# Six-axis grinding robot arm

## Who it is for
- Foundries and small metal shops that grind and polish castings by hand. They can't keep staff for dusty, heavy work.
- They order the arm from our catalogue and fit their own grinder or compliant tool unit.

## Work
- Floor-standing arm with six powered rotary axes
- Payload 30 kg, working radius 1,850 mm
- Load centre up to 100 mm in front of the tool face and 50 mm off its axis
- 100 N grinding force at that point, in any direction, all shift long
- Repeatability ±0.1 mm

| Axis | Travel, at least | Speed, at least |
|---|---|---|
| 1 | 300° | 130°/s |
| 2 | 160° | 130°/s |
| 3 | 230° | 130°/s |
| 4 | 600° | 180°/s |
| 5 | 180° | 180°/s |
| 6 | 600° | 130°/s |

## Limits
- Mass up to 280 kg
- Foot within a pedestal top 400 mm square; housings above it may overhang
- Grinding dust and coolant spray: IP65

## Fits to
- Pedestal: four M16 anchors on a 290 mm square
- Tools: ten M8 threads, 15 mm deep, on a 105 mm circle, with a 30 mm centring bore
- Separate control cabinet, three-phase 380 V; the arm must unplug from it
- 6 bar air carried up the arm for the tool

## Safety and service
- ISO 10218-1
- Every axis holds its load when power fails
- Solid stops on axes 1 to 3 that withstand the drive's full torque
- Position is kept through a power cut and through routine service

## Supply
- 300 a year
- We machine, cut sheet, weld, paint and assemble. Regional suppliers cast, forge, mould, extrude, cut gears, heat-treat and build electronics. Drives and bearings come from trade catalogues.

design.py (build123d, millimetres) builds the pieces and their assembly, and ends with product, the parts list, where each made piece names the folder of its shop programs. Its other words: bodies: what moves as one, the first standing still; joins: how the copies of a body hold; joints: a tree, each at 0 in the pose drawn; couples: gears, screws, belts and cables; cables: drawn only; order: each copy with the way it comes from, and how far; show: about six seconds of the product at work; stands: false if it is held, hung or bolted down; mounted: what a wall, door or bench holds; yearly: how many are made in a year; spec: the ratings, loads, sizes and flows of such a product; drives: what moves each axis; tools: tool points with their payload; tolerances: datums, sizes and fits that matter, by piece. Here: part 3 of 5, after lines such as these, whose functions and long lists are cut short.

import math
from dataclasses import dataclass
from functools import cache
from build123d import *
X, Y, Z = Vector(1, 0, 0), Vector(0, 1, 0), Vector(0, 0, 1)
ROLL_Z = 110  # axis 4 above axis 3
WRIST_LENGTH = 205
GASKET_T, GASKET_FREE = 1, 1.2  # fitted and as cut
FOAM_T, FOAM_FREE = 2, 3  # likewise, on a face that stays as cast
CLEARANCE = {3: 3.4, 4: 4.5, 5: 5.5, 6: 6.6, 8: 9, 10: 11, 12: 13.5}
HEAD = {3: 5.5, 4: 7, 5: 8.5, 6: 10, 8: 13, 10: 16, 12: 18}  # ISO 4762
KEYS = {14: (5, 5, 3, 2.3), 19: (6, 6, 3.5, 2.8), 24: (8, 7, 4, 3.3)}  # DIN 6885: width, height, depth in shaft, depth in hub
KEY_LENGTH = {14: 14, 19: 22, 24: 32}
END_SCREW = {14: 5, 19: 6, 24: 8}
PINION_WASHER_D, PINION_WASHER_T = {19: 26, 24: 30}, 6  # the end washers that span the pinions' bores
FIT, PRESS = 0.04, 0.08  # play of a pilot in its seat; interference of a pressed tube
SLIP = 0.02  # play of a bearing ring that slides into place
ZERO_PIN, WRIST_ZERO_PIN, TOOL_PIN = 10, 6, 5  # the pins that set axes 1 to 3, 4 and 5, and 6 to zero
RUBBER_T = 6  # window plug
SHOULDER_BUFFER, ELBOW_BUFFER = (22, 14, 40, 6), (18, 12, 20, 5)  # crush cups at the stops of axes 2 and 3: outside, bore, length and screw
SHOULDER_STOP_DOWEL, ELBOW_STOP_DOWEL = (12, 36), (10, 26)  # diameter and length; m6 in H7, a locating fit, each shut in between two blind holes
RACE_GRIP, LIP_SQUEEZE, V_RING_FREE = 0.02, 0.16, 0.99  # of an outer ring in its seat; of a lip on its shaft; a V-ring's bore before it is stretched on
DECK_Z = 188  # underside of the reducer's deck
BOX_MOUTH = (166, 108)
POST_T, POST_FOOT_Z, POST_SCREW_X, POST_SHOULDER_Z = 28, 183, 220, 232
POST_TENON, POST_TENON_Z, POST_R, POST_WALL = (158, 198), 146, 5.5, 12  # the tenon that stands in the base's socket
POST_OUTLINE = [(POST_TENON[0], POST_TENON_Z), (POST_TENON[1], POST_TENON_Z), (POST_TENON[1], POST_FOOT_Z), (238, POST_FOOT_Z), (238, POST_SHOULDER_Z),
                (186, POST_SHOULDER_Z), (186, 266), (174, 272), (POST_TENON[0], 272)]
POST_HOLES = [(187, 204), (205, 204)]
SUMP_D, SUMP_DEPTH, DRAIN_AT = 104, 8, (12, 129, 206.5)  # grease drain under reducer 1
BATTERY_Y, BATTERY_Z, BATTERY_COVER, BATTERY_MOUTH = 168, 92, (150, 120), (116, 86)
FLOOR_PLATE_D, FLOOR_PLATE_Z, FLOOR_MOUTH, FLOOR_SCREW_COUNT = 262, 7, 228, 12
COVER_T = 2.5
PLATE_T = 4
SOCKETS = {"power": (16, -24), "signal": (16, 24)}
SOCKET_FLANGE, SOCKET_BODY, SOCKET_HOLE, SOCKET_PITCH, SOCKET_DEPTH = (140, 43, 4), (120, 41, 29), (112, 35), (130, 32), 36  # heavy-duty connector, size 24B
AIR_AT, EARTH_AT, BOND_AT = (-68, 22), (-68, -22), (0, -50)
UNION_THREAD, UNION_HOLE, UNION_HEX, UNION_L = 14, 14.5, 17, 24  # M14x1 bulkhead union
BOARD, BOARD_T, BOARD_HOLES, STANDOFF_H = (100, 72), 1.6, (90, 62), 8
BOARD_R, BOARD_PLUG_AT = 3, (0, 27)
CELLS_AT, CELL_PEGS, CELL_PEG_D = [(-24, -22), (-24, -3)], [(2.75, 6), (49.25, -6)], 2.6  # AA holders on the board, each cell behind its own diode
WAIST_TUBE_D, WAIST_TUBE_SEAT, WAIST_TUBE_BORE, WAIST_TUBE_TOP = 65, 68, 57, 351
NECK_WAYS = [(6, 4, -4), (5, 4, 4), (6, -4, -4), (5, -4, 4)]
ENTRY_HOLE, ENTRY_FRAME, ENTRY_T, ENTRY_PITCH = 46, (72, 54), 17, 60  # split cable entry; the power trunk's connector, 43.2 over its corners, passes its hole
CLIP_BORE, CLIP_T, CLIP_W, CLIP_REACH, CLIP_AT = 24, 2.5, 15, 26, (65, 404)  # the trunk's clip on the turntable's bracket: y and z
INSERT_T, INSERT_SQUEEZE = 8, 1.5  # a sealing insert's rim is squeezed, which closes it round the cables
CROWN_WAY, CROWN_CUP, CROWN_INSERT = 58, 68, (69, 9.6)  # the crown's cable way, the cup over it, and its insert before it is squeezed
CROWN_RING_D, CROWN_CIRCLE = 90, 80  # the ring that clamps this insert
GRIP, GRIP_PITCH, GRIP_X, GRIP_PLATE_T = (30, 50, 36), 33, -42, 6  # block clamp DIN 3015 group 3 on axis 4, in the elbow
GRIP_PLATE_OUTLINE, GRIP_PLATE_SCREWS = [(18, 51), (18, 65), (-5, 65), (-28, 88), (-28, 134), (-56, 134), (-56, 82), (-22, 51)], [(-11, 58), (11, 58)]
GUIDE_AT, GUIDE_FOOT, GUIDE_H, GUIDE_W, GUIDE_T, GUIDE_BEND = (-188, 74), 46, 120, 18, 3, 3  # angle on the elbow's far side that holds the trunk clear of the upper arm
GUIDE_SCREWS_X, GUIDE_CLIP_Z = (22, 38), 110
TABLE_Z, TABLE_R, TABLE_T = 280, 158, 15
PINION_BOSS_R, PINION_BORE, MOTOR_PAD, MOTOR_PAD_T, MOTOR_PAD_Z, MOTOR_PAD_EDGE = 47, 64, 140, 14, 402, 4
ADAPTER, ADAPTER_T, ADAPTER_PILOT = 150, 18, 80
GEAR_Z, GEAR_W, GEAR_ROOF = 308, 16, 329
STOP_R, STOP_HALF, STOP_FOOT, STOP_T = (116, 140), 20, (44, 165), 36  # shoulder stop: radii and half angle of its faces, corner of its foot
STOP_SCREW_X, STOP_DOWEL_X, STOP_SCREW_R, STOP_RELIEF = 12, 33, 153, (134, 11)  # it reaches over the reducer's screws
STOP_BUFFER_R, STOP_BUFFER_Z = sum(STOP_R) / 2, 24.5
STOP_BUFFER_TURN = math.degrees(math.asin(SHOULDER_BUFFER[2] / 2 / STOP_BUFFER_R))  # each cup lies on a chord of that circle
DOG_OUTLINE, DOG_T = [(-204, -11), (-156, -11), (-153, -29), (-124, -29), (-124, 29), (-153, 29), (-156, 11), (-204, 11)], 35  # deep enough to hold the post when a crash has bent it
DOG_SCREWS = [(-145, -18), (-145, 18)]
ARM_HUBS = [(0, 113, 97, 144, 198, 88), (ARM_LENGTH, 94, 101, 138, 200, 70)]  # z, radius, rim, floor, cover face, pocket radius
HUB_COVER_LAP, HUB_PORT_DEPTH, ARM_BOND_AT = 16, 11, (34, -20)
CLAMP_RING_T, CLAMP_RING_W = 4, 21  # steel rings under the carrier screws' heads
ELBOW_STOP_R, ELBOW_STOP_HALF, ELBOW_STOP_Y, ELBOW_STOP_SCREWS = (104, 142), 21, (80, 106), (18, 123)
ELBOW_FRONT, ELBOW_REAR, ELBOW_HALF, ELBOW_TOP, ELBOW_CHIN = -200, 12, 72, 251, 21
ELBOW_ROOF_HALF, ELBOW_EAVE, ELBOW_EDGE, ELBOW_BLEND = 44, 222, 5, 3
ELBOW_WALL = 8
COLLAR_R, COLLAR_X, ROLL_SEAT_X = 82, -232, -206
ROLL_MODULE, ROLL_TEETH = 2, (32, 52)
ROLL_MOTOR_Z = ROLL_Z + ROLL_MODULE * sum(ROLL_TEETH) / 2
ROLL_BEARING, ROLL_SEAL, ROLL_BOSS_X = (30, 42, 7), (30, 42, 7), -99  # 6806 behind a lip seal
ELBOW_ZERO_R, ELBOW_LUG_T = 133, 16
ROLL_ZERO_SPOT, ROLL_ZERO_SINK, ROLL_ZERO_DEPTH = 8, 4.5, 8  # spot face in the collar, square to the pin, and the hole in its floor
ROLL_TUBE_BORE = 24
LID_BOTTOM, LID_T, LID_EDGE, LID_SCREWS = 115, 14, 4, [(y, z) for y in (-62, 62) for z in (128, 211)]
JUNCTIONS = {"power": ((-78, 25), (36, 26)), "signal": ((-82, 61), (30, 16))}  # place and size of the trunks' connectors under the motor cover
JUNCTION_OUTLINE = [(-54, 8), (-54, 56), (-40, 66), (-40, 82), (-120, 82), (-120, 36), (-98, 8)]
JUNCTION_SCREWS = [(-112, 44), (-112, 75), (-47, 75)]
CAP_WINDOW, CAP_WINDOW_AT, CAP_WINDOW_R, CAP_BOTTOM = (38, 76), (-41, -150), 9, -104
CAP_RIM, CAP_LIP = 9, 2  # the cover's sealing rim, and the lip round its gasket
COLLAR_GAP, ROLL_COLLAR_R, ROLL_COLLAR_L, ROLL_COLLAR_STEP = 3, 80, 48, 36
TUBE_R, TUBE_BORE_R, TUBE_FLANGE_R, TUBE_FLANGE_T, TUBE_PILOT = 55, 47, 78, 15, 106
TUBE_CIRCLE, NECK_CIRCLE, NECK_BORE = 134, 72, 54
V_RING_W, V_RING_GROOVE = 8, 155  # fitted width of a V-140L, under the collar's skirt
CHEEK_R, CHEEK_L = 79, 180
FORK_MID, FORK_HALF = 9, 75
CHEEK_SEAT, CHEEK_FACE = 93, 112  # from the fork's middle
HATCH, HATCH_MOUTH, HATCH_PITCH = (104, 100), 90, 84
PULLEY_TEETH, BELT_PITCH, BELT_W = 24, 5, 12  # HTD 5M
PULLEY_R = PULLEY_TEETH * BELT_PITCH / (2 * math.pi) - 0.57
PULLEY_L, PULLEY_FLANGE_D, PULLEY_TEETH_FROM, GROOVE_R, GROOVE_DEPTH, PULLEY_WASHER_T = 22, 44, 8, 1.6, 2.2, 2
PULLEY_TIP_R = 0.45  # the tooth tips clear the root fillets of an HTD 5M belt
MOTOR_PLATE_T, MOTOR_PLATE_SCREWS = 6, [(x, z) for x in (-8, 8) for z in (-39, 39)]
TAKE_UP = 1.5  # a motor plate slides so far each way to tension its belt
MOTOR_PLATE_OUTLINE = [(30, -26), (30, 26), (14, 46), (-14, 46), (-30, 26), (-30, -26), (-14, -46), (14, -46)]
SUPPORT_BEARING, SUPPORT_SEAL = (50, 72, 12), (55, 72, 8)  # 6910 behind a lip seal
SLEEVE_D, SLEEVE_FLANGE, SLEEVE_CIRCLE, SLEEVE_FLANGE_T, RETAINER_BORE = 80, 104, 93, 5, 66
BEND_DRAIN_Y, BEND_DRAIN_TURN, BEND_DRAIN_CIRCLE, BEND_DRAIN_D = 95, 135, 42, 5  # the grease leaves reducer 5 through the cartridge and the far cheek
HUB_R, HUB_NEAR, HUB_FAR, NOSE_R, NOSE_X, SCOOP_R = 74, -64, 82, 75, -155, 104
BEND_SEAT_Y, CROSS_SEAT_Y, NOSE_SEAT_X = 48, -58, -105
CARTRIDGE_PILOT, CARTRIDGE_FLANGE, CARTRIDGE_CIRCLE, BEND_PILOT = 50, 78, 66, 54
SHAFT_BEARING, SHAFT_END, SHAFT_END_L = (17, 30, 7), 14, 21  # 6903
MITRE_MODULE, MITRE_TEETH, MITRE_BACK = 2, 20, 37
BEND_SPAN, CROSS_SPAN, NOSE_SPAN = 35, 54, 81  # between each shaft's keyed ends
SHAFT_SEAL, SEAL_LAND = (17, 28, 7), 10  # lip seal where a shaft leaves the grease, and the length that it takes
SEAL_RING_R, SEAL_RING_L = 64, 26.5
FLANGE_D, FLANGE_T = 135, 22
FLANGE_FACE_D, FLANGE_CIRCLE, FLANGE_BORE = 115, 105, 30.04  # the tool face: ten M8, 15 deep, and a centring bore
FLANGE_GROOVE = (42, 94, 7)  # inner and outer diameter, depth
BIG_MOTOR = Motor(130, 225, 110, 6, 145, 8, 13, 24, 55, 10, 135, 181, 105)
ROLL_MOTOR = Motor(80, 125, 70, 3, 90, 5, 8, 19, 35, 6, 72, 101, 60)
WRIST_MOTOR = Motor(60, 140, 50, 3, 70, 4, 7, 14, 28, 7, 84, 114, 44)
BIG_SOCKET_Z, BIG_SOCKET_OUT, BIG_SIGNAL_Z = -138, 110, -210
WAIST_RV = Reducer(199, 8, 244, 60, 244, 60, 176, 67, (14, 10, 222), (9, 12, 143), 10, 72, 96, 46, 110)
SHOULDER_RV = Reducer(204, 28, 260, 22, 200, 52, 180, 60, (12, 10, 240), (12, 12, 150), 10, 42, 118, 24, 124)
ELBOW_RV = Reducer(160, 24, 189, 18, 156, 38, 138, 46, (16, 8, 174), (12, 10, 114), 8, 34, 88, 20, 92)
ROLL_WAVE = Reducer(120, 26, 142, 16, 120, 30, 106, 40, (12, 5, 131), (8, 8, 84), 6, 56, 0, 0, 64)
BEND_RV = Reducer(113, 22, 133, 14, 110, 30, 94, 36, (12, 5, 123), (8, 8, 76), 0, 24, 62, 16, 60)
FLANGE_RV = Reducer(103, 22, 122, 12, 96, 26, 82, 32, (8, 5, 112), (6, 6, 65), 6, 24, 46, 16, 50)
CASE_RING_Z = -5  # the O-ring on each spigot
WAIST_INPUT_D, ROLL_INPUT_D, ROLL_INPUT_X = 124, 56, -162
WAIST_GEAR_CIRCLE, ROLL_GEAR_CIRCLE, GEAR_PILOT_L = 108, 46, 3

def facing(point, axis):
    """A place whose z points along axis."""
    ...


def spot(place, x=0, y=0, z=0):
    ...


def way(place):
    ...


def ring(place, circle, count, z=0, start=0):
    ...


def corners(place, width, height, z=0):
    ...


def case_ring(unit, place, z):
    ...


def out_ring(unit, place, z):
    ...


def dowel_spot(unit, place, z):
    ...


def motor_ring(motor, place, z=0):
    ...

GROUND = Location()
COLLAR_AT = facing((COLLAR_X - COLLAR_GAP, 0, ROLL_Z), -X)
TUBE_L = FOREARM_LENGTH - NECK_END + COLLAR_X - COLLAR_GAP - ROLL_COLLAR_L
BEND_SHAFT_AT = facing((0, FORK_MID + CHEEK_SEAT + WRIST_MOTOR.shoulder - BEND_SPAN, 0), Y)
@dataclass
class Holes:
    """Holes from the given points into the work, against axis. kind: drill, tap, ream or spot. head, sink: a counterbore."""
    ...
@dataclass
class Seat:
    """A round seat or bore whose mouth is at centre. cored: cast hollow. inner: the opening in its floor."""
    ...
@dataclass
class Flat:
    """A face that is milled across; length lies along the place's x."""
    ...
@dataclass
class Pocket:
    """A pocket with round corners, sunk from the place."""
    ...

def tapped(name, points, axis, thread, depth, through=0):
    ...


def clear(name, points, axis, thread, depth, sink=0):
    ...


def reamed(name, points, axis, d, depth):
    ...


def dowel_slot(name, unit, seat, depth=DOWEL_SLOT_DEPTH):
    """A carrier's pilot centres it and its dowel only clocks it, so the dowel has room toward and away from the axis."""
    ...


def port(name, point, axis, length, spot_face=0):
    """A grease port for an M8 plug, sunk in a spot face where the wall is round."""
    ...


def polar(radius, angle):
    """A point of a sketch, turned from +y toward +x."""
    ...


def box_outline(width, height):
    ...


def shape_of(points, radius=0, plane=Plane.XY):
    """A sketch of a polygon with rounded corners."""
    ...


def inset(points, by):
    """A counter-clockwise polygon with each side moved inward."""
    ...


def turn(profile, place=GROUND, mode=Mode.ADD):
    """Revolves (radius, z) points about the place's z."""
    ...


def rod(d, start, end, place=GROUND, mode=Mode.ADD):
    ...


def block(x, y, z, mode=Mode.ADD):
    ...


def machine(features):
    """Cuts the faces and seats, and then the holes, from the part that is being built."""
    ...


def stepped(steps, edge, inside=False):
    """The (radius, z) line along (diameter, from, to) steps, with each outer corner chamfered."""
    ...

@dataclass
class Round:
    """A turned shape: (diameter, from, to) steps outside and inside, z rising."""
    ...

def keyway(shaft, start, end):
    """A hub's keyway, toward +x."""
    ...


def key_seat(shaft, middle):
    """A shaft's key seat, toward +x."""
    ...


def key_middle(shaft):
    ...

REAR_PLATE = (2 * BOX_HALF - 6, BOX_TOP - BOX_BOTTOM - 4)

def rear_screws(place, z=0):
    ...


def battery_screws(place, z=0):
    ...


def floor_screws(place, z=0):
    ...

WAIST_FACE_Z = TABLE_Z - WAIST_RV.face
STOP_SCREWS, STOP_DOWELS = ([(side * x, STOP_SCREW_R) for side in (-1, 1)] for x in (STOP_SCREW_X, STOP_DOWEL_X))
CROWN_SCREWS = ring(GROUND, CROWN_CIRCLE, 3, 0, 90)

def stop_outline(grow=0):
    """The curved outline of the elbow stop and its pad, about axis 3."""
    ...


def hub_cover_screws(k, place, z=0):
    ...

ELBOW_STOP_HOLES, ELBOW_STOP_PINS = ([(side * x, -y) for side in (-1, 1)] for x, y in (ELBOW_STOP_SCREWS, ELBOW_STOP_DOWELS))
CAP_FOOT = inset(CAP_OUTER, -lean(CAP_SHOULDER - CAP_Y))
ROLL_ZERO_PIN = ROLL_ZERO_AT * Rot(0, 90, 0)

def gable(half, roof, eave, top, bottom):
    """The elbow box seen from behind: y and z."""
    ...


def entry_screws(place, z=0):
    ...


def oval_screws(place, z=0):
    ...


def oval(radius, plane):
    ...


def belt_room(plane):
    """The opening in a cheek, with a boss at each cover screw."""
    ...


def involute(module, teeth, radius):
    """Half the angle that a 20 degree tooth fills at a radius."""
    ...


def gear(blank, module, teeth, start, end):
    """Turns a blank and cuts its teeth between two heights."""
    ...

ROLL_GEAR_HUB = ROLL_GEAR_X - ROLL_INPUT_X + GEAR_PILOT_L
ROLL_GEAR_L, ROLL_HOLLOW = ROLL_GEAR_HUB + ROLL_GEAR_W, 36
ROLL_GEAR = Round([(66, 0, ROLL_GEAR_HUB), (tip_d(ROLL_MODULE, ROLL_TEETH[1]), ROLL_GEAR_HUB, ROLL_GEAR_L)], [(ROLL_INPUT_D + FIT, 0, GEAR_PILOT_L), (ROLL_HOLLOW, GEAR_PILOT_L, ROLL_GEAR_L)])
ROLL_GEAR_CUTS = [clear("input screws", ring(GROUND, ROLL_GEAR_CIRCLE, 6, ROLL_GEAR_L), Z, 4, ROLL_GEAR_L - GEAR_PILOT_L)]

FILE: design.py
def make_roll_gear():
    with BuildPart() as wheel:
        gear(ROLL_GEAR, ROLL_MODULE, ROLL_TEETH[1], ROLL_GEAR_HUB, ROLL_GEAR_L)
        machine(ROLL_GEAR_CUTS)
    return wheel.part


# ---- Turned pieces ----
def turned(shape, cuts=()):
    with BuildPart() as piece:
        turn(shape.profile())
        machine(cuts)
    return piece.part


DECK_T = WAIST_FACE_Z - SUMP_DEPTH - DECK_Z
WAIST_TUBE = Round([(74, -5, 0), (WAIST_TUBE_SEAT + PRESS, 0, DECK_T), (WAIST_TUBE_D, DECK_T, WAIST_TUBE_TOP - DECK_Z)], [(WAIST_TUBE_BORE, -5, WAIST_TUBE_TOP - DECK_Z)], 1)

ROLL_FACE = ROLL_WAVE.face - (ROLL_SEAT_X - COLLAR_X + COLLAR_GAP)
ROLL_LIP, ROLL_TUBE_SEAT, COLLAR_FLOOR = 140, ROLL_BEARING[0] + 2, ROLL_COLLAR_L - 3
ROLL_COLLAR = Round([(ROLL_LIP, -5, 0), (2 * ROLL_COLLAR_R, 0, ROLL_COLLAR_STEP), (2 * TUBE_FLANGE_R, ROLL_COLLAR_STEP, ROLL_COLLAR_L)],
                    [(ROLL_WAVE.nose + 4, -5, ROLL_FACE - 6), (ROLL_WAVE.carrier + FIT, ROLL_FACE - 6, ROLL_FACE), (ROLL_TUBE_SEAT, ROLL_FACE, COLLAR_FLOOR), (TUBE_PILOT + FIT, COLLAR_FLOOR, ROLL_COLLAR_L)], 0.8)
ROLL_COLLAR_CUTS = [
    clear("output screws", out_ring(ROLL_WAVE, GROUND, COLLAR_FLOOR), Z, 8, COLLAR_FLOOR - ROLL_FACE, sink=11),
    tapped("tube screws", ring(GROUND, TUBE_CIRCLE, 8, ROLL_COLLAR_L), Z, 8, 21),
    reamed("tube dowel", ring(GROUND, TUBE_CIRCLE, 1, ROLL_COLLAR_L, 22.5), Z, 6, 9),
    dowel_slot("output dowel slot", ROLL_WAVE, Pos(0, 0, ROLL_FACE - ROLL_WAVE.face), 9),
    Seat("V-ring groove", Vector(0, 0, 0), -Z, V_RING_GROOVE, V_RING_W - COLLAR_GAP, cored=False, island=ROLL_LIP),
]
ROLL_ZERO_MOUTH = COLLAR_AT.inverse() * ROLL_ZERO_PIN
ROLL_TUBE_END = COLLAR_X - COLLAR_GAP - ROLL_BOSS_X
ROLL_TUBE = Round([(ROLL_BEARING[0] - 0.02, ROLL_TUBE_END, ROLL_FACE + 1), (ROLL_TUBE_SEAT + PRESS, ROLL_FACE + 1, COLLAR_FLOOR), (36, COLLAR_FLOOR, ROLL_COLLAR_L)], [(ROLL_TUBE_BORE, ROLL_TUBE_END, ROLL_COLLAR_L)])
TUBE_END_T = 18
FOREARM_TUBE = Round([(TUBE_PILOT, -2.5, 0), (2 * TUBE_FLANGE_R, 0, TUBE_FLANGE_T), (2 * TUBE_R, TUBE_FLANGE_T, TUBE_L)], [(2 * TUBE_BORE_R, -2.5, TUBE_L - TUBE_END_T), (NECK_BORE - 4, TUBE_L - TUBE_END_T, TUBE_L)], 0.8)
FOREARM_TUBE_CUTS = [
    clear("collar screws", ring(GROUND, TUBE_CIRCLE, 8, TUBE_FLANGE_T), Z, 8, TUBE_FLANGE_T, sink=8.5),
    tapped("neck screws", ring(GROUND, NECK_CIRCLE, 8, TUBE_L, 22.5), Z, 8, TUBE_END_T, through=TUBE_END_T),
    reamed("neck dowel", ring(GROUND, NECK_CIRCLE + 12, 1, TUBE_L), Z, 6, 9),
    reamed("collar dowel", ring(GROUND, TUBE_CIRCLE, 1, 0, 22.5), -Z, 6, 8),
]
SEAL_RING = Round([(2 * SEAL_RING_R, 0.3, SEAL_RING_L)], [(FLANGE_RV.flange + 0.2, 0.3, FLANGE_RV.flange_t), (FLANGE_RV.nose + 0.4, FLANGE_RV.flange_t, SEAL_RING_L)])
SEAL_RING_CUTS = [clear("case screws", case_ring(FLANGE_RV, GROUND, SEAL_RING_L), Z, 5, SEAL_RING_L - FLANGE_RV.flange_t, sink=6),
                  reamed("flange zero hole", ring(GROUND, FLANGE_CIRCLE, 1, SEAL_RING_L, 90), Z, TOOL_PIN, 8)]
FLANGE_BACK = FLANGE_RV.face - NOSE_X - WRIST_LENGTH + FLANGE_T
TOOL_FLANGE = Round([(FLANGE_D, 0, FLANGE_T - 1.5), (FLANGE_FACE_D, FLANGE_T - 1.5, FLANGE_T)], [(FLANGE_RV.carrier + FIT, 0, FLANGE_BACK), (0, FLANGE_BACK, FLANGE_T - 7), (FLANGE_BORE, FLANGE_T - 7, FLANGE_T)])
TOOL_FLANGE_CUTS = [
    Seat("screw groove", Vector(0, 0, FLANGE_T), Z, FLANGE_GROOVE[1], FLANGE_GROOVE[2], cored=False, island=FLANGE_GROOVE[0]),
    clear("carrier screws", out_ring(FLANGE_RV, GROUND, FLANGE_T - FLANGE_GROOVE[2]), Z, 6, FLANGE_T - FLANGE_GROOVE[2] - FLANGE_BACK, sink=5),
    tapped("tool screws", ring(GROUND, FLANGE_CIRCLE, 10, FLANGE_T), Z, 8, 15),
    reamed("pin hole", ring(GROUND, FLANGE_CIRCLE, 1, FLANGE_T, 90), Z, TOOL_PIN, FLANGE_T + 1),  # clocks the tool and zeroes axis 6
    reamed("carrier dowel", dowel_spot(FLANGE_RV, GROUND, FLANGE_BACK), -Z, FLANGE_RV.dowel, 6),
    *port("flange grease outlet", (0, 0, FLANGE_T - 7), Z, FLANGE_T - 7 - FLANGE_BACK),
]


def seal_land(span):
    """The nose shaft has grease at both ends and needs no seal."""
    return SEAL_LAND * (span != NOSE_SPAN)


def shaft_shape(span):
    bore, _, width = SHAFT_BEARING
    shoulder = seal_land(span) + width
    return Round([(SHAFT_END - 0.01, -SHAFT_END_L, 0), (bore + 0.01, 0, shoulder), (21, shoulder, span - width), (bore + 0.01, span - width, span), (SHAFT_END - 0.01, span, span + SHAFT_END_L)], edge=0.3)


def shaft_ends(span):
    return [tapped("end screw", [Vector(0, 0, z)], axis, END_SCREW[SHAFT_END], 14) for z, axis in ((-SHAFT_END_L, -Z), (span + SHAFT_END_L, Z))]


def shaft_keys(span):
    return -key_middle(SHAFT_END), span + key_middle(SHAFT_END)


def shaft(span):
    with BuildPart() as piece:
        turn(shaft_shape(span).profile())
        machine(shaft_ends(span))
        for middle in shaft_keys(span):
            key_seat(SHAFT_END, middle)
    return piece.part


CLIP_GROOVE, CLIP_CLEAR = (31.4, 1.3), 25  # DIN 472 for 30; the bore that an inverted circlip, which has no inward lugs, leaves clear
SLEEVE_FLANGE_Z = CHEEK_SEAT - FORK_MID - MITRE_BACK
JOURNAL_TO = SLEEVE_FLANGE_Z + SLEEVE_FLANGE_T
JOURNAL_FROM = JOURNAL_TO - SUPPORT_BEARING[2]
SLEEVE_WEB = JOURNAL_FROM - 1.5
SLEEVE_FROM = SLEEVE_WEB - SUPPORT_SEAL[2]
BEND_FLANGE_Z, CROSS_FLANGE_Z, NOSE_FLANGE_Z = BEND_SPAN - WRIST_MOTOR.shoulder, -CROSS_SEAT_Y - MITRE_BACK, -NOSE_SEAT_X - MITRE_BACK


def cartridge_shape(span, outer):
    """The bearings slide in to a shoulder; a lip seal is pressed against its other side."""
    nose, land = outer[0][1], seal_land(span)
    mouth = [(SHAFT_SEAL[1], nose, nose + SHAFT_SEAL[2]), (26, nose + SHAFT_SEAL[2], land)] if land else [(26, nose, 0)]
    return Round([*outer, (42, outer[-1][2], span + 3.5)], [*mouth, (SHAFT_BEARING[1] + SLIP, land, span + 3.5)])


SEAL_NOSE = 1
SUPPORT_SLEEVE = Round([(SLEEVE_D, SLEEVE_FROM, SLEEVE_FLANGE_Z), (SLEEVE_FLANGE, SLEEVE_FLANGE_Z, JOURNAL_TO)],
                       [(SUPPORT_SEAL[1], SLEEVE_FROM, SLEEVE_WEB), (SUPPORT_BEARING[1] - 5, SLEEVE_WEB, JOURNAL_FROM), (SUPPORT_BEARING[1] - RACE_GRIP, JOURNAL_FROM, JOURNAL_TO)])
SUPPORT_SLEEVE_CUTS = [clear("sleeve screws", ring(GROUND, SLEEVE_CIRCLE, 4, JOURNAL_TO, 45), Z, 4, SLEEVE_FLANGE_T),
                       tapped("jacking holes", ring(GROUND, SLEEVE_CIRCLE, 2, JOURNAL_TO), Z, 4, SLEEVE_FLANGE_T, through=SLEEVE_FLANGE_T)]
BEND_CARTRIDGE = cartridge_shape(BEND_SPAN, [(BEND_PILOT, SEAL_NOSE, BEND_FLANGE_Z), (92, BEND_FLANGE_Z, BEND_FLANGE_Z + 6)])
CROSS_CARTRIDGE = cartridge_shape(CROSS_SPAN, [(42, SEAL_NOSE, CROSS_FLANGE_Z - 12), (CARTRIDGE_PILOT, CROSS_FLANGE_Z - 12, CROSS_FLANGE_Z), (CARTRIDGE_FLANGE, CROSS_FLANGE_Z, CROSS_FLANGE_Z + 8),
                                               (SUPPORT_SEAL[0], CROSS_FLANGE_Z + 8, JOURNAL_FROM - 0.5), (SUPPORT_BEARING[0] - SLIP, JOURNAL_FROM - 0.5, JOURNAL_TO + 1)])
NOSE_CARTRIDGE = cartridge_shape(NOSE_SPAN, [(42, -3, NOSE_FLANGE_Z - 12), (CARTRIDGE_PILOT, NOSE_FLANGE_Z - 12, NOSE_FLANGE_Z), (CARTRIDGE_FLANGE, NOSE_FLANGE_Z, NOSE_FLANGE_Z + 8)])
DRAIN_GROOVE_Z = BEND_DRAIN_Y - spot(BEND_SHAFT_AT).Y - BEND_DRAIN_D / 2  # the groove round its pilot gathers the grease from four ways
BEND_CARTRIDGE_CUTS = [clear("carrier screws", out_ring(BEND_RV, GROUND, BEND_FLANGE_Z + 6), Z, BEND_RV.out_screws[1], 6),
                       Holes("grease ways", ring(GROUND, BEND_DRAIN_CIRCLE, 4, SEAL_NOSE), -Z, BEND_DRAIN_D, DRAIN_GROOVE_Z + BEND_DRAIN_D - SEAL_NOSE + 1)]
CROSS_CARTRIDGE_CUTS = [clear("flange screws", ring(GROUND, CARTRIDGE_CIRCLE, 4, CROSS_FLANGE_Z + 8, 45), Z, 5, 8, sink=4.5)]
NOSE_CARTRIDGE_CUTS = [clear("flange screws", ring(GROUND, CARTRIDGE_CIRCLE, 4, NOSE_FLANGE_Z + 8, 45), Z, 5, 8)]


def cartridge(shape, span, cuts):
    with BuildPart() as piece:
        turn(shape.profile())
        rod(CLIP_GROOVE[0], span, span + CLIP_GROOVE[1], mode=Mode.SUBTRACT)
        machine(cuts)
    return piece.part


def make_waist_tube():
    return turned(WAIST_TUBE)


def roll_zero_cuts(mouth):
    """The zero hole slants into the collar, so it starts on a spot face."""
    return [Seat("zero hole spot face", spot(mouth), way(mouth), ROLL_ZERO_SPOT, ROLL_ZERO_SINK, cored=False, above=ROLL_ZERO_SINK),
            reamed("roll zero hole", [spot(mouth, z=-ROLL_ZERO_SINK)], way(mouth), WRIST_ZERO_PIN, ROLL_ZERO_DEPTH)]


def make_roll_collar():
    return turned(ROLL_COLLAR, ROLL_COLLAR_CUTS + roll_zero_cuts(ROLL_ZERO_MOUTH))


def make_roll_tube():
    return turned(ROLL_TUBE)


def make_forearm_tube():
    return turned(FOREARM_TUBE, FOREARM_TUBE_CUTS)


def make_seal_ring():
    return turned(SEAL_RING, SEAL_RING_CUTS)


def make_tool_flange():
    return turned(TOOL_FLANGE, TOOL_FLANGE_CUTS)


def make_bend_shaft():
    return shaft(BEND_SPAN)


def make_cross_shaft():
    return shaft(CROSS_SPAN)


def make_nose_shaft():
    return shaft(NOSE_SPAN)


def make_bend_cartridge():
    with BuildPart() as piece:
        add(cartridge(BEND_CARTRIDGE, BEND_SPAN, BEND_CARTRIDGE_CUTS))
        turn(sleeve(BEND_PILOT + 1, BEND_DRAIN_CIRCLE, DRAIN_GROOVE_Z, DRAIN_GROOVE_Z + BEND_DRAIN_D).profile(), mode=Mode.SUBTRACT)
    return piece.part


def make_cross_cartridge():
    return cartridge(CROSS_CARTRIDGE, CROSS_SPAN, CROSS_CARTRIDGE_CUTS)


def make_support_sleeve():
    return turned(SUPPORT_SLEEVE, SUPPORT_SLEEVE_CUTS)


def make_nose_cartridge():
    return cartridge(NOSE_CARTRIDGE, NOSE_SPAN, NOSE_CARTRIDGE_CUTS)


def cup_floor(size):
    return (size[0] - size[1]) / 2


def cup_hole(size):
    _, bore, length, thread = size
    return Holes("screw hole", [Vector(0, 0, length)], Z, CLEARANCE[thread], length, through=length, head=bore, sink=length - cup_floor(size))


def cup_blank(size):
    return Round([(size[0], 0, size[2])])


@cache
def make_shoulder_buffer():
    return turned(cup_blank(SHOULDER_BUFFER), [cup_hole(SHOULDER_BUFFER)])


@cache
def make_elbow_buffer():
    return turned(cup_blank(ELBOW_BUFFER), [cup_hole(ELBOW_BUFFER)])


PULLEY = Round([(21, 0, PULLEY_TEETH_FROM - 1.5), (PULLEY_FLANGE_D, PULLEY_TEETH_FROM - 1.5, PULLEY_TEETH_FROM), (2 * PULLEY_R, PULLEY_TEETH_FROM, PULLEY_L)], [(SHAFT_END + 0.02, 0, PULLEY_L)], 0.3)
GROOVE_AT = PULLEY_R - GROOVE_DEPTH + GROOVE_R


@cache
def make_pulley():
    with BuildPart() as pulley:
        turn(PULLEY.profile())
        with BuildSketch(mode=Mode.PRIVATE) as teeth:
            Circle(PULLEY_R)
            with PolarLocations(GROOVE_AT + 2, PULLEY_TEETH):
                SlotCenterToCenter(4, 2 * GROOVE_R, mode=Mode.SUBTRACT)
            fillet(teeth.vertices().group_by(SortBy.DISTANCE)[-1], PULLEY_TIP_R)
        with BuildSketch(Plane.XY.offset(PULLEY_TEETH_FROM)):
            Circle(PULLEY_FLANGE_D / 2)
            add(teeth.sketch, mode=Mode.SUBTRACT)
        extrude(amount=PULLEY_L, mode=Mode.SUBTRACT)
        keyway(SHAFT_END, 0, PULLEY_L)
    return pulley.part


# ---- Milled pieces ----
def milled(outline, thickness, cuts):
    with BuildPart() as piece:
        extrude(outline, thickness)
        machine(cuts)
    return piece.part


STOP_POST_CUTS = [
    Holes("cross holes", [Vector(x, z, POST_T) for x, z in POST_HOLES], Z, 9, POST_T, through=POST_T),
    clear("post screw", [Vector(POST_SCREW_X, POST_SHOULDER_Z, POST_T / 2)], Y, 12, POST_SHOULDER_Z - POST_FOOT_Z, sink=8),
]
DOG_CUTS = [clear("dog screws", [Vector(x, y, DOG_T) for x, y in DOG_SCREWS], Z, 10, DOG_T)]
SHOULDER_STOP_CUTS = [
    clear("stop screws", [Vector(*p, STOP_T) for p in STOP_SCREWS], Z, 12, STOP_T, sink=10),
    reamed("dowel holes", [Vector(*p) for p in STOP_DOWELS], -Z, SHOULDER_STOP_DOWEL[0], SHOULDER_STOP_DOWEL[1] / 2 + 1),
    Flat("relief", facing((0, STOP_RELIEF[0] - 15, STOP_RELIEF[1]), -Z), 2 * STOP_FOOT[0] + 12, 30, STOP_RELIEF[1]),
]
STOP_BUFFERS = [Rot(0, 0, -side * STOP_HALF) * Pos(0, STOP_BUFFER_R, STOP_BUFFER_Z) * Rot(0, 0, -side * STOP_BUFFER_TURN) * facing((0, 0, 0), side * X) for side in (-1, 1)]
STOP_BUFFER_TAPS = [tapped("cup screw", [spot(at)], way(at), SHOULDER_BUFFER[3], 10) for at in STOP_BUFFERS]
ELBOW_STOP_T = ELBOW_STOP_Y[1] - ELBOW_STOP_Y[0]
ELBOW_STOP_CUTS = [
    clear("stop screws", [Vector(*p, ELBOW_STOP_T) for p in ELBOW_STOP_HOLES], Z, 10, ELBOW_STOP_T, sink=12),
    reamed("dowel holes", [Vector(*p) for p in ELBOW_STOP_PINS], -Z, ELBOW_STOP_DOWEL[0], ELBOW_STOP_DOWEL[1] / 2 - 2),
    Holes("zero pin way", [Vector(0, -ELBOW_ZERO_R, ELBOW_STOP_T)], Z, CLEARANCE[ZERO_PIN], ELBOW_STOP_T, through=ELBOW_STOP_T),
]
ADAPTER_H = ADAPTER_T + 4
ADAPTER_CUTS = [
    Seat("motor spigot", Vector(0, 0, 0), -Z, BIG_MOTOR.spigot + FIT, BIG_MOTOR.spigot_h + 1, lead=0.5, cored=False),
    Seat("pinion passage", Vector(0, 0, BIG_MOTOR.spigot_h + 1), -Z, PINION_BORE, ADAPTER_H - BIG_MOTOR.spigot_h, cored=False),
    clear("motor screws", motor_ring(BIG_MOTOR, GROUND), -Z, 8, ADAPTER_H),
    Seat("pilot", Vector(0, 0, ADAPTER_H), Z, 1.42 * ADAPTER, ADAPTER_H - ADAPTER_T, cored=False, island=ADAPTER_PILOT),
]
MOTOR_PLATE_CUTS = [
    Seat("motor spigot", Vector(0, 0, MOTOR_PLATE_T), Z, WRIST_MOTOR.spigot + FIT, MOTOR_PLATE_T + 0.5, cored=False),
    tapped("motor screws", motor_ring(WRIST_MOTOR, GROUND, MOTOR_PLATE_T), Z, WRIST_MOTOR.screw, MOTOR_PLATE_T, through=MOTOR_PLATE_T),
    *[Pocket("tension slot", Pos(x, y, MOTOR_PLATE_T), box_outline(CLEARANCE[5] + 2 * TAKE_UP, CLEARANCE[5]), 2.7, MOTOR_PLATE_T + 0.5) for x, y in MOTOR_PLATE_SCREWS],
]
LID_OUTLINE = gable(ELBOW_HALF - 2, ELBOW_ROOF_HALF - 2, ELBOW_EAVE - 2, ELBOW_TOP - 2, LID_BOTTOM)
AIR_OUTLET, AIR_SINK = (30, 140), 3
LID_CUTS = [
    Holes("lid screws", [Vector(*p, LID_T) for p in LID_SCREWS], Z, CLEARANCE[5], LID_T, through=LID_T, head=20, sink=8),
    Holes("air outlet", [Vector(*AIR_OUTLET, LID_T)], Z, UNION_HOLE, LID_T, through=LID_T, head=22, sink=AIR_SINK),
    Pocket("motor room", facing((0, ROLL_MOTOR_Z, 0), -Z), box_outline(ROLL_MOTOR.side + 4, ROLL_MOTOR.side + 4), 9, LID_T - 4),
]


def make_stop_post():
    return milled(shape_of(POST_OUTLINE, POST_R), POST_T, STOP_POST_CUTS)


def make_stop_dog():
    return milled(shape_of(DOG_OUTLINE, 5.5), DOG_T, DOG_CUTS)


def shoulder_stop_outline():
    """About axis 2, with y downward: the two cups' faces on a foot."""
    middle, along = Vector(polar(STOP_BUFFER_R, STOP_HALF)), Vector(polar(1, STOP_HALF + STOP_BUFFER_TURN))
    half = [middle - along * (STOP_R[1] - STOP_R[0]), middle + along * (STOP_R[1] - STOP_BUFFER_R + 1), Vector(STOP_FOOT)]
    with BuildSketch() as outline:
        Polygon(*half, *[(-p.X, p.Y) for p in half[::-1]], align=None)
        Circle(STOP_R[0], mode=Mode.SUBTRACT)
        fillet(outline.vertices(), 2)
    return outline.sketch


def make_shoulder_stop():
    return milled(shoulder_stop_outline(), STOP_T, SHOULDER_STOP_CUTS + STOP_BUFFER_TAPS)


def make_elbow_stop():
    return milled(stop_outline(), ELBOW_STOP_T, ELBOW_STOP_CUTS)


def make_motor_adapter():
    return milled(shape_of(box_outline(ADAPTER, ADAPTER), 4), ADAPTER_H, ADAPTER_CUTS)


@cache
def make_motor_plate():
    return milled(shape_of(MOTOR_PLATE_OUTLINE, 5), MOTOR_PLATE_T, MOTOR_PLATE_CUTS)


def make_elbow_lid():
    with BuildPart() as lid:
        extrude(shape_of(LID_OUTLINE, 6), LID_T)
        fillet(lid.edges().group_by(Axis.Z)[-1], LID_EDGE)
        machine(LID_CUTS)
    return lid.part


# ---- Sheet covers and their gaskets ----
def plate(outline, thickness, holes, window=None, cuts=()):
    """A flat piece; holes: (points, diameter) pairs."""
    with BuildPart() as piece:
        with BuildSketch():
            add(outline)
            for points, d in holes:
                with Locations(*points):
                    Circle(d / 2, mode=Mode.SUBTRACT)
            if window:
                add(window, mode=Mode.SUBTRACT)
        extrude(amount=thickness)
        machine(cuts)
    return piece.part


def disc(d):
    with BuildSketch() as outline:
        Circle(d / 2)
    return outline.sketch


def rounded(size, radius):
    return shape_of(box_outline(*size), radius)


def socket_screws(kind, z=0):
    return corners(Pos(*SOCKETS[kind]), *SOCKET_PITCH, z)


CONNECTOR_PLATE_TAPS = [
    tapped("receptacle screws", [p for kind in SOCKETS for p in socket_screws(kind, PLATE_T)], Z, 4, PLATE_T, through=PLATE_T),
    tapped("earth screw", [Vector(*EARTH_AT, PLATE_T)], Z, 6, PLATE_T, through=PLATE_T),
]
HUB_COVER_TAPS = [tapped("cable entry screws", entry_screws(GROUND, COVER_T), Z, 4, COVER_T, through=COVER_T)]


def cutouts(places):
    """Rectangular holes for connectors: (place, size) pairs."""
    with BuildSketch() as holes:
        for at, size in places:
            with Locations(at):
                RectangleRounded(*size, 1)
    return holes.sketch


def make_connector_plate():
    return plate(rounded(REAR_PLATE, 6), PLATE_T, [(rear_screws(GROUND), CLEARANCE[5]), ([AIR_AT], UNION_HOLE)], cutouts((at, SOCKET_HOLE) for at in SOCKETS.values()), CONNECTOR_PLATE_TAPS)


def make_connector_gasket():
    return plate(rounded(REAR_PLATE, 6), GASKET_FREE, [(rear_screws(GROUND), 6)], rounded(BOX_MOUTH, 12))


def make_battery_cover():
    return plate(rounded(BATTERY_COVER, 6), COVER_T, [(battery_screws(GROUND), CLEARANCE[5]), (corners(GROUND, *BOARD_HOLES), 4.2)])


def make_battery_gasket():
    return plate(rounded(BATTERY_COVER, 6), GASKET_FREE, [(battery_screws(GROUND), 6)], rounded(BATTERY_MOUTH, 10))


def make_floor_plate():
    return plate(disc(FLOOR_PLATE_D), COVER_T, [(floor_screws(GROUND), CLEARANCE[5])])


def make_floor_gasket():
    return plate(disc(FLOOR_PLATE_D), GASKET_FREE, [(floor_screws(GROUND), 6), ([(0, 0)], FLOOR_MOUTH)])


def hub_cover(k, thickness, hole, cuts=()):
    return plate(disc(2 * (ARM_HUBS[k][5] + HUB_COVER_LAP + 1)), thickness, [(hub_cover_screws(k, GROUND), CLEARANCE[5]), ([(0, 0)], hole)], cuts=cuts)


def make_shoulder_cover():
    return hub_cover(0, COVER_T, ENTRY_HOLE, HUB_COVER_TAPS)


def make_shoulder_gasket():
    return hub_cover(0, GASKET_FREE, 2 * ARM_HUBS[0][5] + 2)


def make_elbow_cover():
    return hub_cover(1, COVER_T, ENTRY_HOLE, HUB_COVER_TAPS)


def make_elbow_gasket():
    return hub_cover(1, GASKET_FREE, 2 * ARM_HUBS[1][5] + 2)


def clamp_ring(unit):
    _, thread, circle = unit.out_screws
    return plate(disc(circle + CLAMP_RING_W), CLAMP_RING_T, [(out_ring(unit, GROUND, 0), CLEARANCE[thread]), ([(0, 0)], circle - CLAMP_RING_W)])


def make_shoulder_clamp_ring():
    return clamp_ring(SHOULDER_RV)


def make_elbow_clamp_ring():
    return clamp_ring(ELBOW_RV)


def make_crown_ring():
    return plate(disc(CROWN_RING_D), COVER_T, [(CROWN_SCREWS, CLEARANCE[4]), ([(0, 0)], CROWN_WAY)])


def make_support_retainer():
    return plate(disc(SLEEVE_FLANGE), COVER_T, [(ring(GROUND, SLEEVE_CIRCLE, 4, 0, 45), CLEARANCE[4]), ([(0, 0)], RETAINER_BORE)])


GRIP_PLATE_TAPS = [tapped("grip screws", ring(Pos(GRIP_X, ROLL_Z), GRIP_PITCH, 2, GRIP_PLATE_T, 90), Z, 6, GRIP_PLATE_T, through=GRIP_PLATE_T)]


def make_grip_plate():
    return plate(shape_of(GRIP_PLATE_OUTLINE, 5), GRIP_PLATE_T, [(GRIP_PLATE_SCREWS, CLEARANCE[5])], cuts=GRIP_PLATE_TAPS)


GUIDE_HOLES = clear("guide screws", [Vector(x, 0, GUIDE_T) for x in GUIDE_SCREWS_X], Z, 5, GUIDE_T)
GUIDE_TAP = tapped("clip screw", [Vector(0, 0, GUIDE_CLIP_Z)], -X, 6, GUIDE_T, through=GUIDE_T)


def make_loop_guide():
    """A bent angle: its foot lies on z = 0, and the back of its leg on x = 0."""
    with BuildPart() as guide:
        with BuildSketch(Plane.XZ) as section:
            Polygon((0, 0), (GUIDE_FOOT, 0), (GUIDE_FOOT, GUIDE_T), (GUIDE_T, GUIDE_T), (GUIDE_T, GUIDE_H), (0, GUIDE_H), align=None)
            for corner, radius in ((0, GUIDE_BEND + GUIDE_T), (GUIDE_T, GUIDE_BEND)):
                fillet(section.vertices().sort_by_distance((corner, corner))[0], radius)
        extrude(amount=GUIDE_W / 2, both=True)
        machine([GUIDE_HOLES, GUIDE_TAP])
    return guide.part


def make_window_plug():
    return plate(rounded([size - 0.4 for size in CAP_WINDOW], CAP_WINDOW_R), RUBBER_T, [])


def make_motor_cover_gasket():
    return plate(shape_of(inset(CAP_FOOT, CAP_LIP + 0.3), 11), FOAM_FREE, [], shape_of(inset(CAP_FOOT, CAP_RIM - 0.5), 5))


def make_junction_plate():
    return plate(shape_of(JUNCTION_OUTLINE, 4), COVER_T, [(JUNCTION_SCREWS, CLEARANCE[4])], cutouts(JUNCTIONS.values()))


def make_lid_gasket():
    return plate(shape_of(LID_OUTLINE, 6), GASKET_FREE, [(LID_SCREWS, 6)], shape_of(gable(52, 42, 231, ELBOW_TOP - ELBOW_WALL - 1, LID_BOTTOM + 14), 6))


def make_hatch():
    return plate(rounded(HATCH, 8), COVER_T, [(corners(GROUND, HATCH_PITCH, HATCH_PITCH), CLEARANCE[4])])


def make_hatch_gasket():
    return plate(rounded(HATCH, 8), FOAM_FREE, [(corners(GROUND, HATCH_PITCH, HATCH_PITCH), 5), ([(0, 0)], HATCH_MOUTH)])


@cache
def make_oval_gasket():
    return plate(oval(CHEEK_R - 0.5, Plane.XY), GASKET_FREE, [(oval_screws(GROUND), 6)], belt_room(Plane.XY))


@cache
def make_pulley_washer():
    return plate(disc(PULLEY_FLANGE_D), PULLEY_WASHER_T, [([(0, 0)], CLEARANCE[5])])


def pinion_washer(shaft_d):
    return plate(disc(PINION_WASHER_D[shaft_d]), PINION_WASHER_T, [([(0, 0)], CLEARANCE[END_SCREW[shaft_d]])])


def make_waist_pinion_washer():
    return pinion_washer(BIG_MOTOR.shaft)


def make_roll_pinion_washer():
    return pinion_washer(ROLL_MOTOR.shaft)


def make_backup_board():
    return plate(rounded(BOARD, BOARD_R), BOARD_T, [(corners(GROUND, *BOARD_HOLES), 3.2), ([(x + u, y + v) for x, y in CELLS_AT for u, v in CELL_PEGS], CELL_PEG_D)])

# ---- Bought: servo motors, each a stator, a brake, an encoder and a rotor ----
def motor_section(m, z):
    """The frame's outline, relieved at the corners for the flange screws."""
    notch = m.circle / 2 * math.sqrt(0.5) - HEAD[m.screw] / 2 - 1.5
    with BuildSketch(Plane.XY.offset(z)) as section:
        Rectangle(m.side, m.side)
        with GridLocations(2 * notch + m.side / 2, 2 * notch + m.side / 2, 2, 2):
            RectangleRounded(m.side / 2, m.side / 2, HEAD[m.screw] / 2, mode=Mode.SUBTRACT)
        if m is BIG_MOTOR:  # cooling grooves beside the corners
            with Locations(*[(i * x, j * m.side / 2) for x in (notch - 6, notch - 13, notch - 20) for i in (-1, 1) for j in (-1, 1)]):
                Rectangle(3, 4, mode=Mode.SUBTRACT)
    return section.sketch


def rotor_steps(m, play=0):
    """Shaft collar, magnet core, brake disc and code disc as (diameter, from, to)."""
    journal, gap = m.shaft + 4 + 2 * play, 10 * play
    core, brake, code = (-m.stator_l + 12, -m.flange_t - 10), (-m.body_l + 8, -m.body_l + 14), (-m.length + 10, -m.length + 12)
    return [(m.cap_d * 0.6 + 2 * gap, code[0] - gap, code[1] + gap), (m.shaft / 2 + 2 * play, code[1] + gap, brake[0] - gap), (m.side * 0.6 + 2 * gap, brake[0] - gap, brake[1] + gap),
            (journal, brake[1] + gap, core[0] - play), (m.side * 0.5 + 2 * gap, core[0] - play, core[1] + play), (journal, core[1] + play, m.shoulder)]


def rotor_room(m):
    turn(Round(rotor_steps(m, 0.05), edge=0).profile(), mode=Mode.SUBTRACT)


def small_plugs(m):
    """Where the power and the encoder lead leave a small motor."""
    return [Vector(m.side / 2, s * m.side / 7, (-m.body_l - m.length) / 2) for s in (1, -1)]


@cache
def make_stator(m):
    with BuildPart() as stator:
        with BuildSketch():
            Rectangle(m.side, m.side)
            Circle(m.circle / 2 + m.screw + 2, mode=Mode.INTERSECT)
            with Locations(*motor_ring(m, GROUND)):
                Circle(CLEARANCE[m.screw] / 2, mode=Mode.SUBTRACT)
        extrude(amount=-m.flange_t)
        extrude(motor_section(m, -m.flange_t), m.flange_t - m.stator_l)
        turn(Round([(m.spigot, -1, m.spigot_h)]).profile())
        if m is BIG_MOTOR:
            o_ring_groove(m.spigot + 4, 0)
        rotor_room(m)
    return stator.part


@cache
def make_brake(m):
    with BuildPart() as brake:
        extrude(motor_section(m, -m.stator_l), m.stator_l - m.body_l)
        if m is BIG_MOTOR:  # the power socket on its terminal box
            socket = facing((m.side / 2, 0, BIG_SOCKET_Z), X) * Pos(0, 0, 0.02)
            for size, start, end in ((52, 0, 18), (42, 18, 27)):
                extrude(shape_of(box_outline(size, size), 4, Plane(socket).offset(start)), end - start)
            block((m.side / 2 - 1, m.side / 2 + 1), (-20, 20), (-m.stator_l - 22, -m.stator_l))
            rod(34, 27, BIG_SOCKET_OUT - m.side / 2, socket)
            rod(28, 36, BIG_SOCKET_OUT, socket, Mode.SUBTRACT)
        rotor_room(m)
    return brake.part


@cache
def make_encoder(m):
    with BuildPart() as encoder:
        turn(Round([(m.cap_d, -m.length, -m.body_l)], edge=1.5).profile())
        if m is BIG_MOTOR:
            with BuildSketch(Plane.XY.offset(-m.body_l)):
                RegularPolygon(60, 8, major_radius=False, rotation=22.5)
            extrude(amount=-13)
            for p in corners(GROUND, 81, 81):  # bosses of the tie bolts
                rod(15, -m.body_l - 20, -m.body_l, Pos(p))
                rod(9, -m.body_l - 25, -m.body_l, Pos(p))
            rod(21, 40, m.cap_d / 2 + 9, facing((0, 0, BIG_SIGNAL_Z), X))
            rod(16, m.cap_d / 2 + 5, m.cap_d, facing((0, 0, BIG_SIGNAL_Z), X), Mode.SUBTRACT)
        else:
            for p in small_plugs(m):
                block((m.cap_d / 3, p.X), (p.Y - m.side / 8, p.Y + m.side / 8), (p.Z - 8, p.Z + 8))
        rotor_room(m)
    return encoder.part


@cache
def make_rotor(m):
    with BuildPart() as rotor:
        turn(Round([*rotor_steps(m), (m.shaft, m.shoulder, m.shaft_l)], edge=0.3).profile())
        key_seat(m.shaft, m.shoulder + key_middle(m.shaft))
        rod(END_SCREW[m.shaft], m.shaft_l - end_thread(m), m.shaft_l, mode=Mode.SUBTRACT)
    return rotor.part


def end_thread(m):
    return 3 * END_SCREW[m.shaft]


# ---- Bought: reducers, each a case, a carrier, two main bearings, a lip seal and an input ----
def race_size(unit):
    return round(unit.carrier / 16)


def race_heights(unit):
    b = race_size(unit)
    return 3 - unit.spigot_l, unit.nose_z - 2 * b - 1


def out_thread(unit):
    return 2 * unit.out_screws[1]


def o_ring_groove(bore, z):
    turn([(bore / 2 - 0.35, z), (bore / 2 + 2.35, z), (bore / 2 + 2.35, z - 1.6), (bore / 2 - 0.35, z - 1.6)], mode=Mode.SUBTRACT)


def sleeve(outer, inner, start, end, edge=0):
    return Round([(outer, start, end)], [(inner, start, end)], edge)


@cache
def make_case(unit):
    b = race_size(unit)
    with BuildPart() as case:
        steps = [(unit.spigot, -unit.spigot_l, 0), (unit.flange, 0, unit.flange_t), (unit.nose, unit.flange_t, unit.nose_z)]
        turn(Round([s for s in steps if s[2] > s[1]], [(unit.carrier + 1, -unit.spigot_l, unit.nose_z)]).profile())
        for z in race_heights(unit):
            rod(unit.carrier + b, z, z + b, mode=Mode.SUBTRACT)
        rod(unit.carrier + b, unit.nose_z - b + 1, unit.nose_z, mode=Mode.SUBTRACT)
        if unit is BEND_RV:  # the case turns here; its end cap closes in on the input gear, and has six windows for the grease
            r, end = unit.carrier / 2 + 0.5, -unit.spigot_l - 0.3
            turn([(5.5, end - 1.5), (r + 4, end - 1.5), (r + 4, end + 1), (r, end + 1), (r, end), (8, end), (8, end + 7.3), (5.5, end + 7.3)])
            machine([Holes("windows", ring(GROUND, 44, 6, end), Z, 14, 1.5)])
        turn(sleeve(unit.spigot + 1, unit.spigot - 3.2, CASE_RING_Z - 1.35, CASE_RING_Z + 1.35).profile(), mode=Mode.SUBTRACT)
        machine([case_holes(unit)])
    return case.part


def case_holes(unit):
    return clear("case screws", case_ring(unit, GROUND, unit.flange_t), Z, unit.case_screws[1], unit.flange_t, sink=13 * (unit is WAIST_RV))


def spur_height(unit):
    """The middle of the first stage's spur gears."""
    return -unit.spigot_l + unit.recess_l - 5 if unit is BEND_RV else unit.face - unit.recess_l + 6


def sun_d(unit):
    return round(unit.recess / 5) + 4


@cache
def make_carrier(unit):
    b = race_size(unit)
    with BuildPart() as carrier:
        turn(sleeve(unit.carrier, unit.bore + 0.1, -unit.spigot_l, unit.face, 0.5).profile())
        for z in race_heights(unit):
            turn(sleeve(unit.carrier + 1, unit.carrier - b - 0.1, z - 0.05, z + b + 0.05).profile(), mode=Mode.SUBTRACT)
        if unit in (WAIST_RV, BEND_RV):
            rod(unit.recess + 0.1, -unit.spigot_l, unit.recess_l - unit.spigot_l, mode=Mode.SUBTRACT)
        elif unit.recess:
            rod(unit.recess, unit.face - unit.recess_l, unit.face, mode=Mode.SUBTRACT)
        if unit not in (WAIST_RV, ROLL_WAVE):  # the two spur gears on the crankshafts
            d, z = (unit.recess - sun_d(unit)) / 2 - 1.5, spur_height(unit)
            for p in ring(GROUND, sun_d(unit) + d + 1, 2):
                rod(d, z - 3, z + 3, Pos(p))
                rod(d / 3, z - 7, z + 6, Pos(p))
        if unit is BEND_RV:
            rod(BEND_PILOT + FIT, unit.face - 10, unit.face, mode=Mode.SUBTRACT)
        if unit is ROLL_WAVE:
            rod(unit.bore + 20.1, -8.05, 8.05, mode=Mode.SUBTRACT)
        o_ring_groove(unit.ring, unit.face)
        machine([tapped("output screws", out_ring(unit, GROUND, unit.face), Z, unit.out_screws[1], out_thread(unit))])
        if unit.dowel:
            machine([reamed("dowel", dowel_spot(unit, GROUND, unit.face), Z, unit.dowel, dowel_length(unit) / 2)])
    return carrier.part


def dowel_length(unit):
    return {10: 20, 8: 20, 6: 16 if unit is ROLL_WAVE else 10}[unit.dowel]


@cache
def make_main_bearing(unit):
    b = race_size(unit)
    return turned(sleeve(unit.carrier + b, unit.carrier - b, 0, b, 0.5))


@cache
def make_output_seal(unit):
    b = race_size(unit)
    return turned(sleeve(unit.carrier + b, unit.carrier - LIP_SQUEEZE * b, unit.nose_z - b + 1, unit.nose_z))


def make_input_gear(shaft_d, socket_l, length, unit):
    """The reducer's input gear: a keyed sleeve from z = 0, its pinion at the far end."""
    with BuildPart() as sun:
        turn(Round([(unit.bore - 2, 0, socket_l + 5), (sun_d(unit), socket_l + 5, length)], [(shaft_d + 0.02, 0, socket_l + 1), (CLEARANCE[END_SCREW[shaft_d]], socket_l + 1, length)]).profile())
        keyway(shaft_d, 0, socket_l + 1)
    return sun.part


WAIST_INPUT_Z = TABLE_Z - GEAR_Z - GEAR_PILOT_L
WAIST_INPUT_HOLES = tapped("gear screws", ring(GROUND, WAIST_GEAR_CIRCLE, 6, WAIST_INPUT_Z), -Z, 6, 12)
ROLL_INPUT_Z = ROLL_SEAT_X - ROLL_INPUT_X
ROLL_INPUT_HOLES = tapped("gear screws", ring(GROUND, ROLL_GEAR_CIRCLE, 6, ROLL_INPUT_Z), -Z, 4, 10)


def make_waist_input():
    end = WAIST_RV.recess_l - WAIST_RV.spigot_l - 0.05
    return turned(Round([(WAIST_INPUT_D, WAIST_INPUT_Z, WAIST_INPUT_Z + 14), (WAIST_RV.recess, WAIST_INPUT_Z + 14, end)], [(WAIST_RV.bore, WAIST_INPUT_Z, end)]), [WAIST_INPUT_HOLES])


def make_wave_generator():
    steps = [(ROLL_INPUT_D, ROLL_INPUT_Z, -8), (ROLL_INPUT_D + 20, -8, 8), (ROLL_INPUT_D, 8, ROLL_WAVE.face - 4)]
    return turned(Round(steps, [(ROLL_HOLLOW, ROLL_INPUT_Z, ROLL_WAVE.face - 4)]), [ROLL_INPUT_HOLES])


# ---- Bought: small parts ----
MITRE_FRONT = SHAFT_END_L + 1


@cache
def make_mitre_gear():
    """The hub's face is z = 0; the cone's apex lies at z = -MITRE_BACK."""
    pitch, lean45 = MITRE_MODULE * MITRE_TEETH / 2, math.sqrt(0.5)
    virtual = MITRE_TEETH / lean45
    flank = []
    for h in (-1.25, -0.6, 0, 0.5, 1):
        rho, rise = MITRE_MODULE * (virtual / 2 + h), MITRE_MODULE * h * lean45
        flank.append(((pitch + rise) / (pitch - rise), involute(MITRE_MODULE, virtual, rho) * rho / (pitch + rise) - 0.002))
    rim = [(slope, 2 * math.pi * k / MITRE_TEETH + side * half) for k in range(MITRE_TEETH) for side, line in ((-1, flank), (1, flank[::-1])) for slope, half in line]
    with BuildPart() as mitre:
        loft([shape_of([(z * s * math.cos(a), z * s * math.sin(a)) for s, a in rim], plane=Plane.XY.offset(z - MITRE_BACK)) for z in (11, 24)], ruled=True)
        front = MITRE_BACK - MITRE_FRONT
        blank = [(0, front), (12.5, front), (15.5, 12), (22, 18), (16, 24), (0, 24)]
        turn([(r, z - MITRE_BACK) for r, z in blank], mode=Mode.INTERSECT)
        turn(Round([(30, 22 - MITRE_BACK, -4), (21, -4, 0)]).profile())
        rod(SHAFT_END + 0.02, -MITRE_BACK, 0, mode=Mode.SUBTRACT)
        keyway(SHAFT_END, -MITRE_BACK, 0)
    return mitre.part


def make_belt(centres):
    """The belt's back; its teeth, which fill the pulleys' grooves, are left out."""
    with BuildPart() as belt:
        with BuildSketch(Plane.XY.offset(PULLEY_TEETH_FROM + 1)):
            with Locations((centres / 2, 0)):
                SlotCenterToCenter(centres, 2 * PULLEY_R + 3.5)
                SlotCenterToCenter(centres, 2 * PULLEY_R + 0.04, mode=Mode.SUBTRACT)
        extrude(amount=BELT_W)
    return belt.part


@cache
def make_key(shaft_d):
    """Lies in its seat when placed at the middle of the seat, on the shaft's axis."""
    width, height, depth, _ = KEYS[shaft_d]
    with BuildPart() as key:
        with BuildSketch(Plane.YZ.offset(shaft_d / 2 - depth)):
            SlotOverall(KEY_LENGTH[shaft_d], width, rotation=90)
        extrude(amount=height)
    return key.part


@cache
def make_ring(outer, inner, height, edge=0):
    """A washer, seal or standoff, standing on z = 0."""
    return turned(sleeve(outer, inner, 0, height, edge))


@cache
def make_bearing_ring(size, outer):
    """The balls are drawn as a ridge on the inner ring that runs in the outer ring's groove."""
    bore, outside, width = size
    r, mid, ball = (bore + 0.32 * (outside - bore)) / 2 + 0.05 * outer, width / 2, width / 4
    track = [(r, 0), (r, mid - ball), (r + ball, mid), (r, mid + ball), (r, width)]
    with BuildPart() as race:
        turn(track + stepped([(outside if outer else bore, 0, width)], 0.3 * outer)[::-1])
    return race.part


@cache
def make_circlip(outer, inner, height):
    with BuildPart() as clip:
        turn(sleeve(outer, inner, 0, height).profile())
        block((0, outer), (-outer / 12, outer / 12), (0, height), Mode.SUBTRACT)
    return clip.part


@cache
def make_o_ring(bore):
    with BuildPart() as seal:
        Torus(bore / 2 + 1, 1)
    return seal.part


@cache
def make_dowel(d, length):
    return turned(Round([(d, 0, length)], edge=d / 10))


def cable_ways(ways, top, depth):
    """A hole for each cable; the slits that take the cables are left out."""
    return [Holes("cable way", [Vector(x, y, top)], Z, d, depth) for d, x, y in ways]


def make_insert(d, thickness, ways):
    return turned(Round([(d, -thickness, 0)], edge=INSERT_SQUEEZE + 0.2), cable_ways(ways, 0, thickness))


GRIP_HOLES = clear("grip screws", ring(GROUND, GRIP_PITCH, 2, GRIP[2], 90), Z, 6, GRIP[2], sink=12)


def make_lead_grip():
    """It stands on z = 0, and the leads run along x. Its two halves and their rubber insert are drawn as one."""
    with BuildPart() as grip:
        extrude(rounded(GRIP[:2], 5), GRIP[2])
        machine([GRIP_HOLES, *[Holes("cable way", [Vector(GRIP[0] / 2, z, GRIP[2] / 2 - y)], X, d, GRIP[0]) for d, y, z in NECK_WAYS]])
    return grip.part


ENTRY_HOLES = Holes("entry screws", entry_screws(GROUND, ENTRY_T), Z, CLEARANCE[4], ENTRY_T, head=8, sink=4)


def make_cable_entry(ways):
    """Its two halves and their rubber insert are drawn as one."""
    with BuildPart() as entry:
        with BuildSketch():
            SlotOverall(*ENTRY_FRAME)
        extrude(amount=ENTRY_T)
        chamfer(entry.faces().sort_by(Axis.Z)[-1].edges(), 1)
        rod(ENTRY_HOLE - 2, 0, 5, mode=Mode.SUBTRACT)
        machine([ENTRY_HOLES, *cable_ways(ways, ENTRY_T, ENTRY_T)])
    return entry.part


@cache
def make_trunk_clip():
    """Its tab lies on z = 0, with the screw at the origin; the trunk runs along x."""
    with BuildPart() as clip:
        block((-CLIP_W / 2, CLIP_W / 2), (-CLIP_REACH, 8), (0, CLIP_T))
        loop = facing((0, -CLIP_REACH, -CLIP_BORE / 2 - 0.05), X)
        turn(sleeve(CLIP_BORE + 2 * CLIP_T, CLIP_BORE, -CLIP_W / 2, CLIP_W / 2).profile(), loop)
        rod(CLEARANCE[6], 0, CLIP_T, mode=Mode.SUBTRACT)
    return clip.part


@cache
def make_lip_seal(size):
    """DIN 3760 A: a case, a back and a lip; its open side is on z = 0."""
    bore, outside, width = size
    r, rim = bore / 2, outside / 2
    with BuildPart() as seal:
        turn([(rim, 0), (rim, width - 0.5), (rim - 0.5, width), (r + 0.6, width), (r, 2.5), (r, 1.5), (r + 2, 1), (r + 2, width - 2), (rim - 1.5, width - 2), (rim - 1.5, 0)])
    return seal.part


def make_roll_v_ring():
    """Its back is on z = V_RING_W; its lip presses on z = 0."""
    r = ROLL_LIP * V_RING_FREE / 2
    with BuildPart() as seal:
        turn([(r, V_RING_W), (r + 5, V_RING_W), (r + 5, 4), (r + 3, 3), (r + 7, 0.8), (r + 7, -0.3), (r + 5.5, -0.3), (r, 2)])
    return seal.part
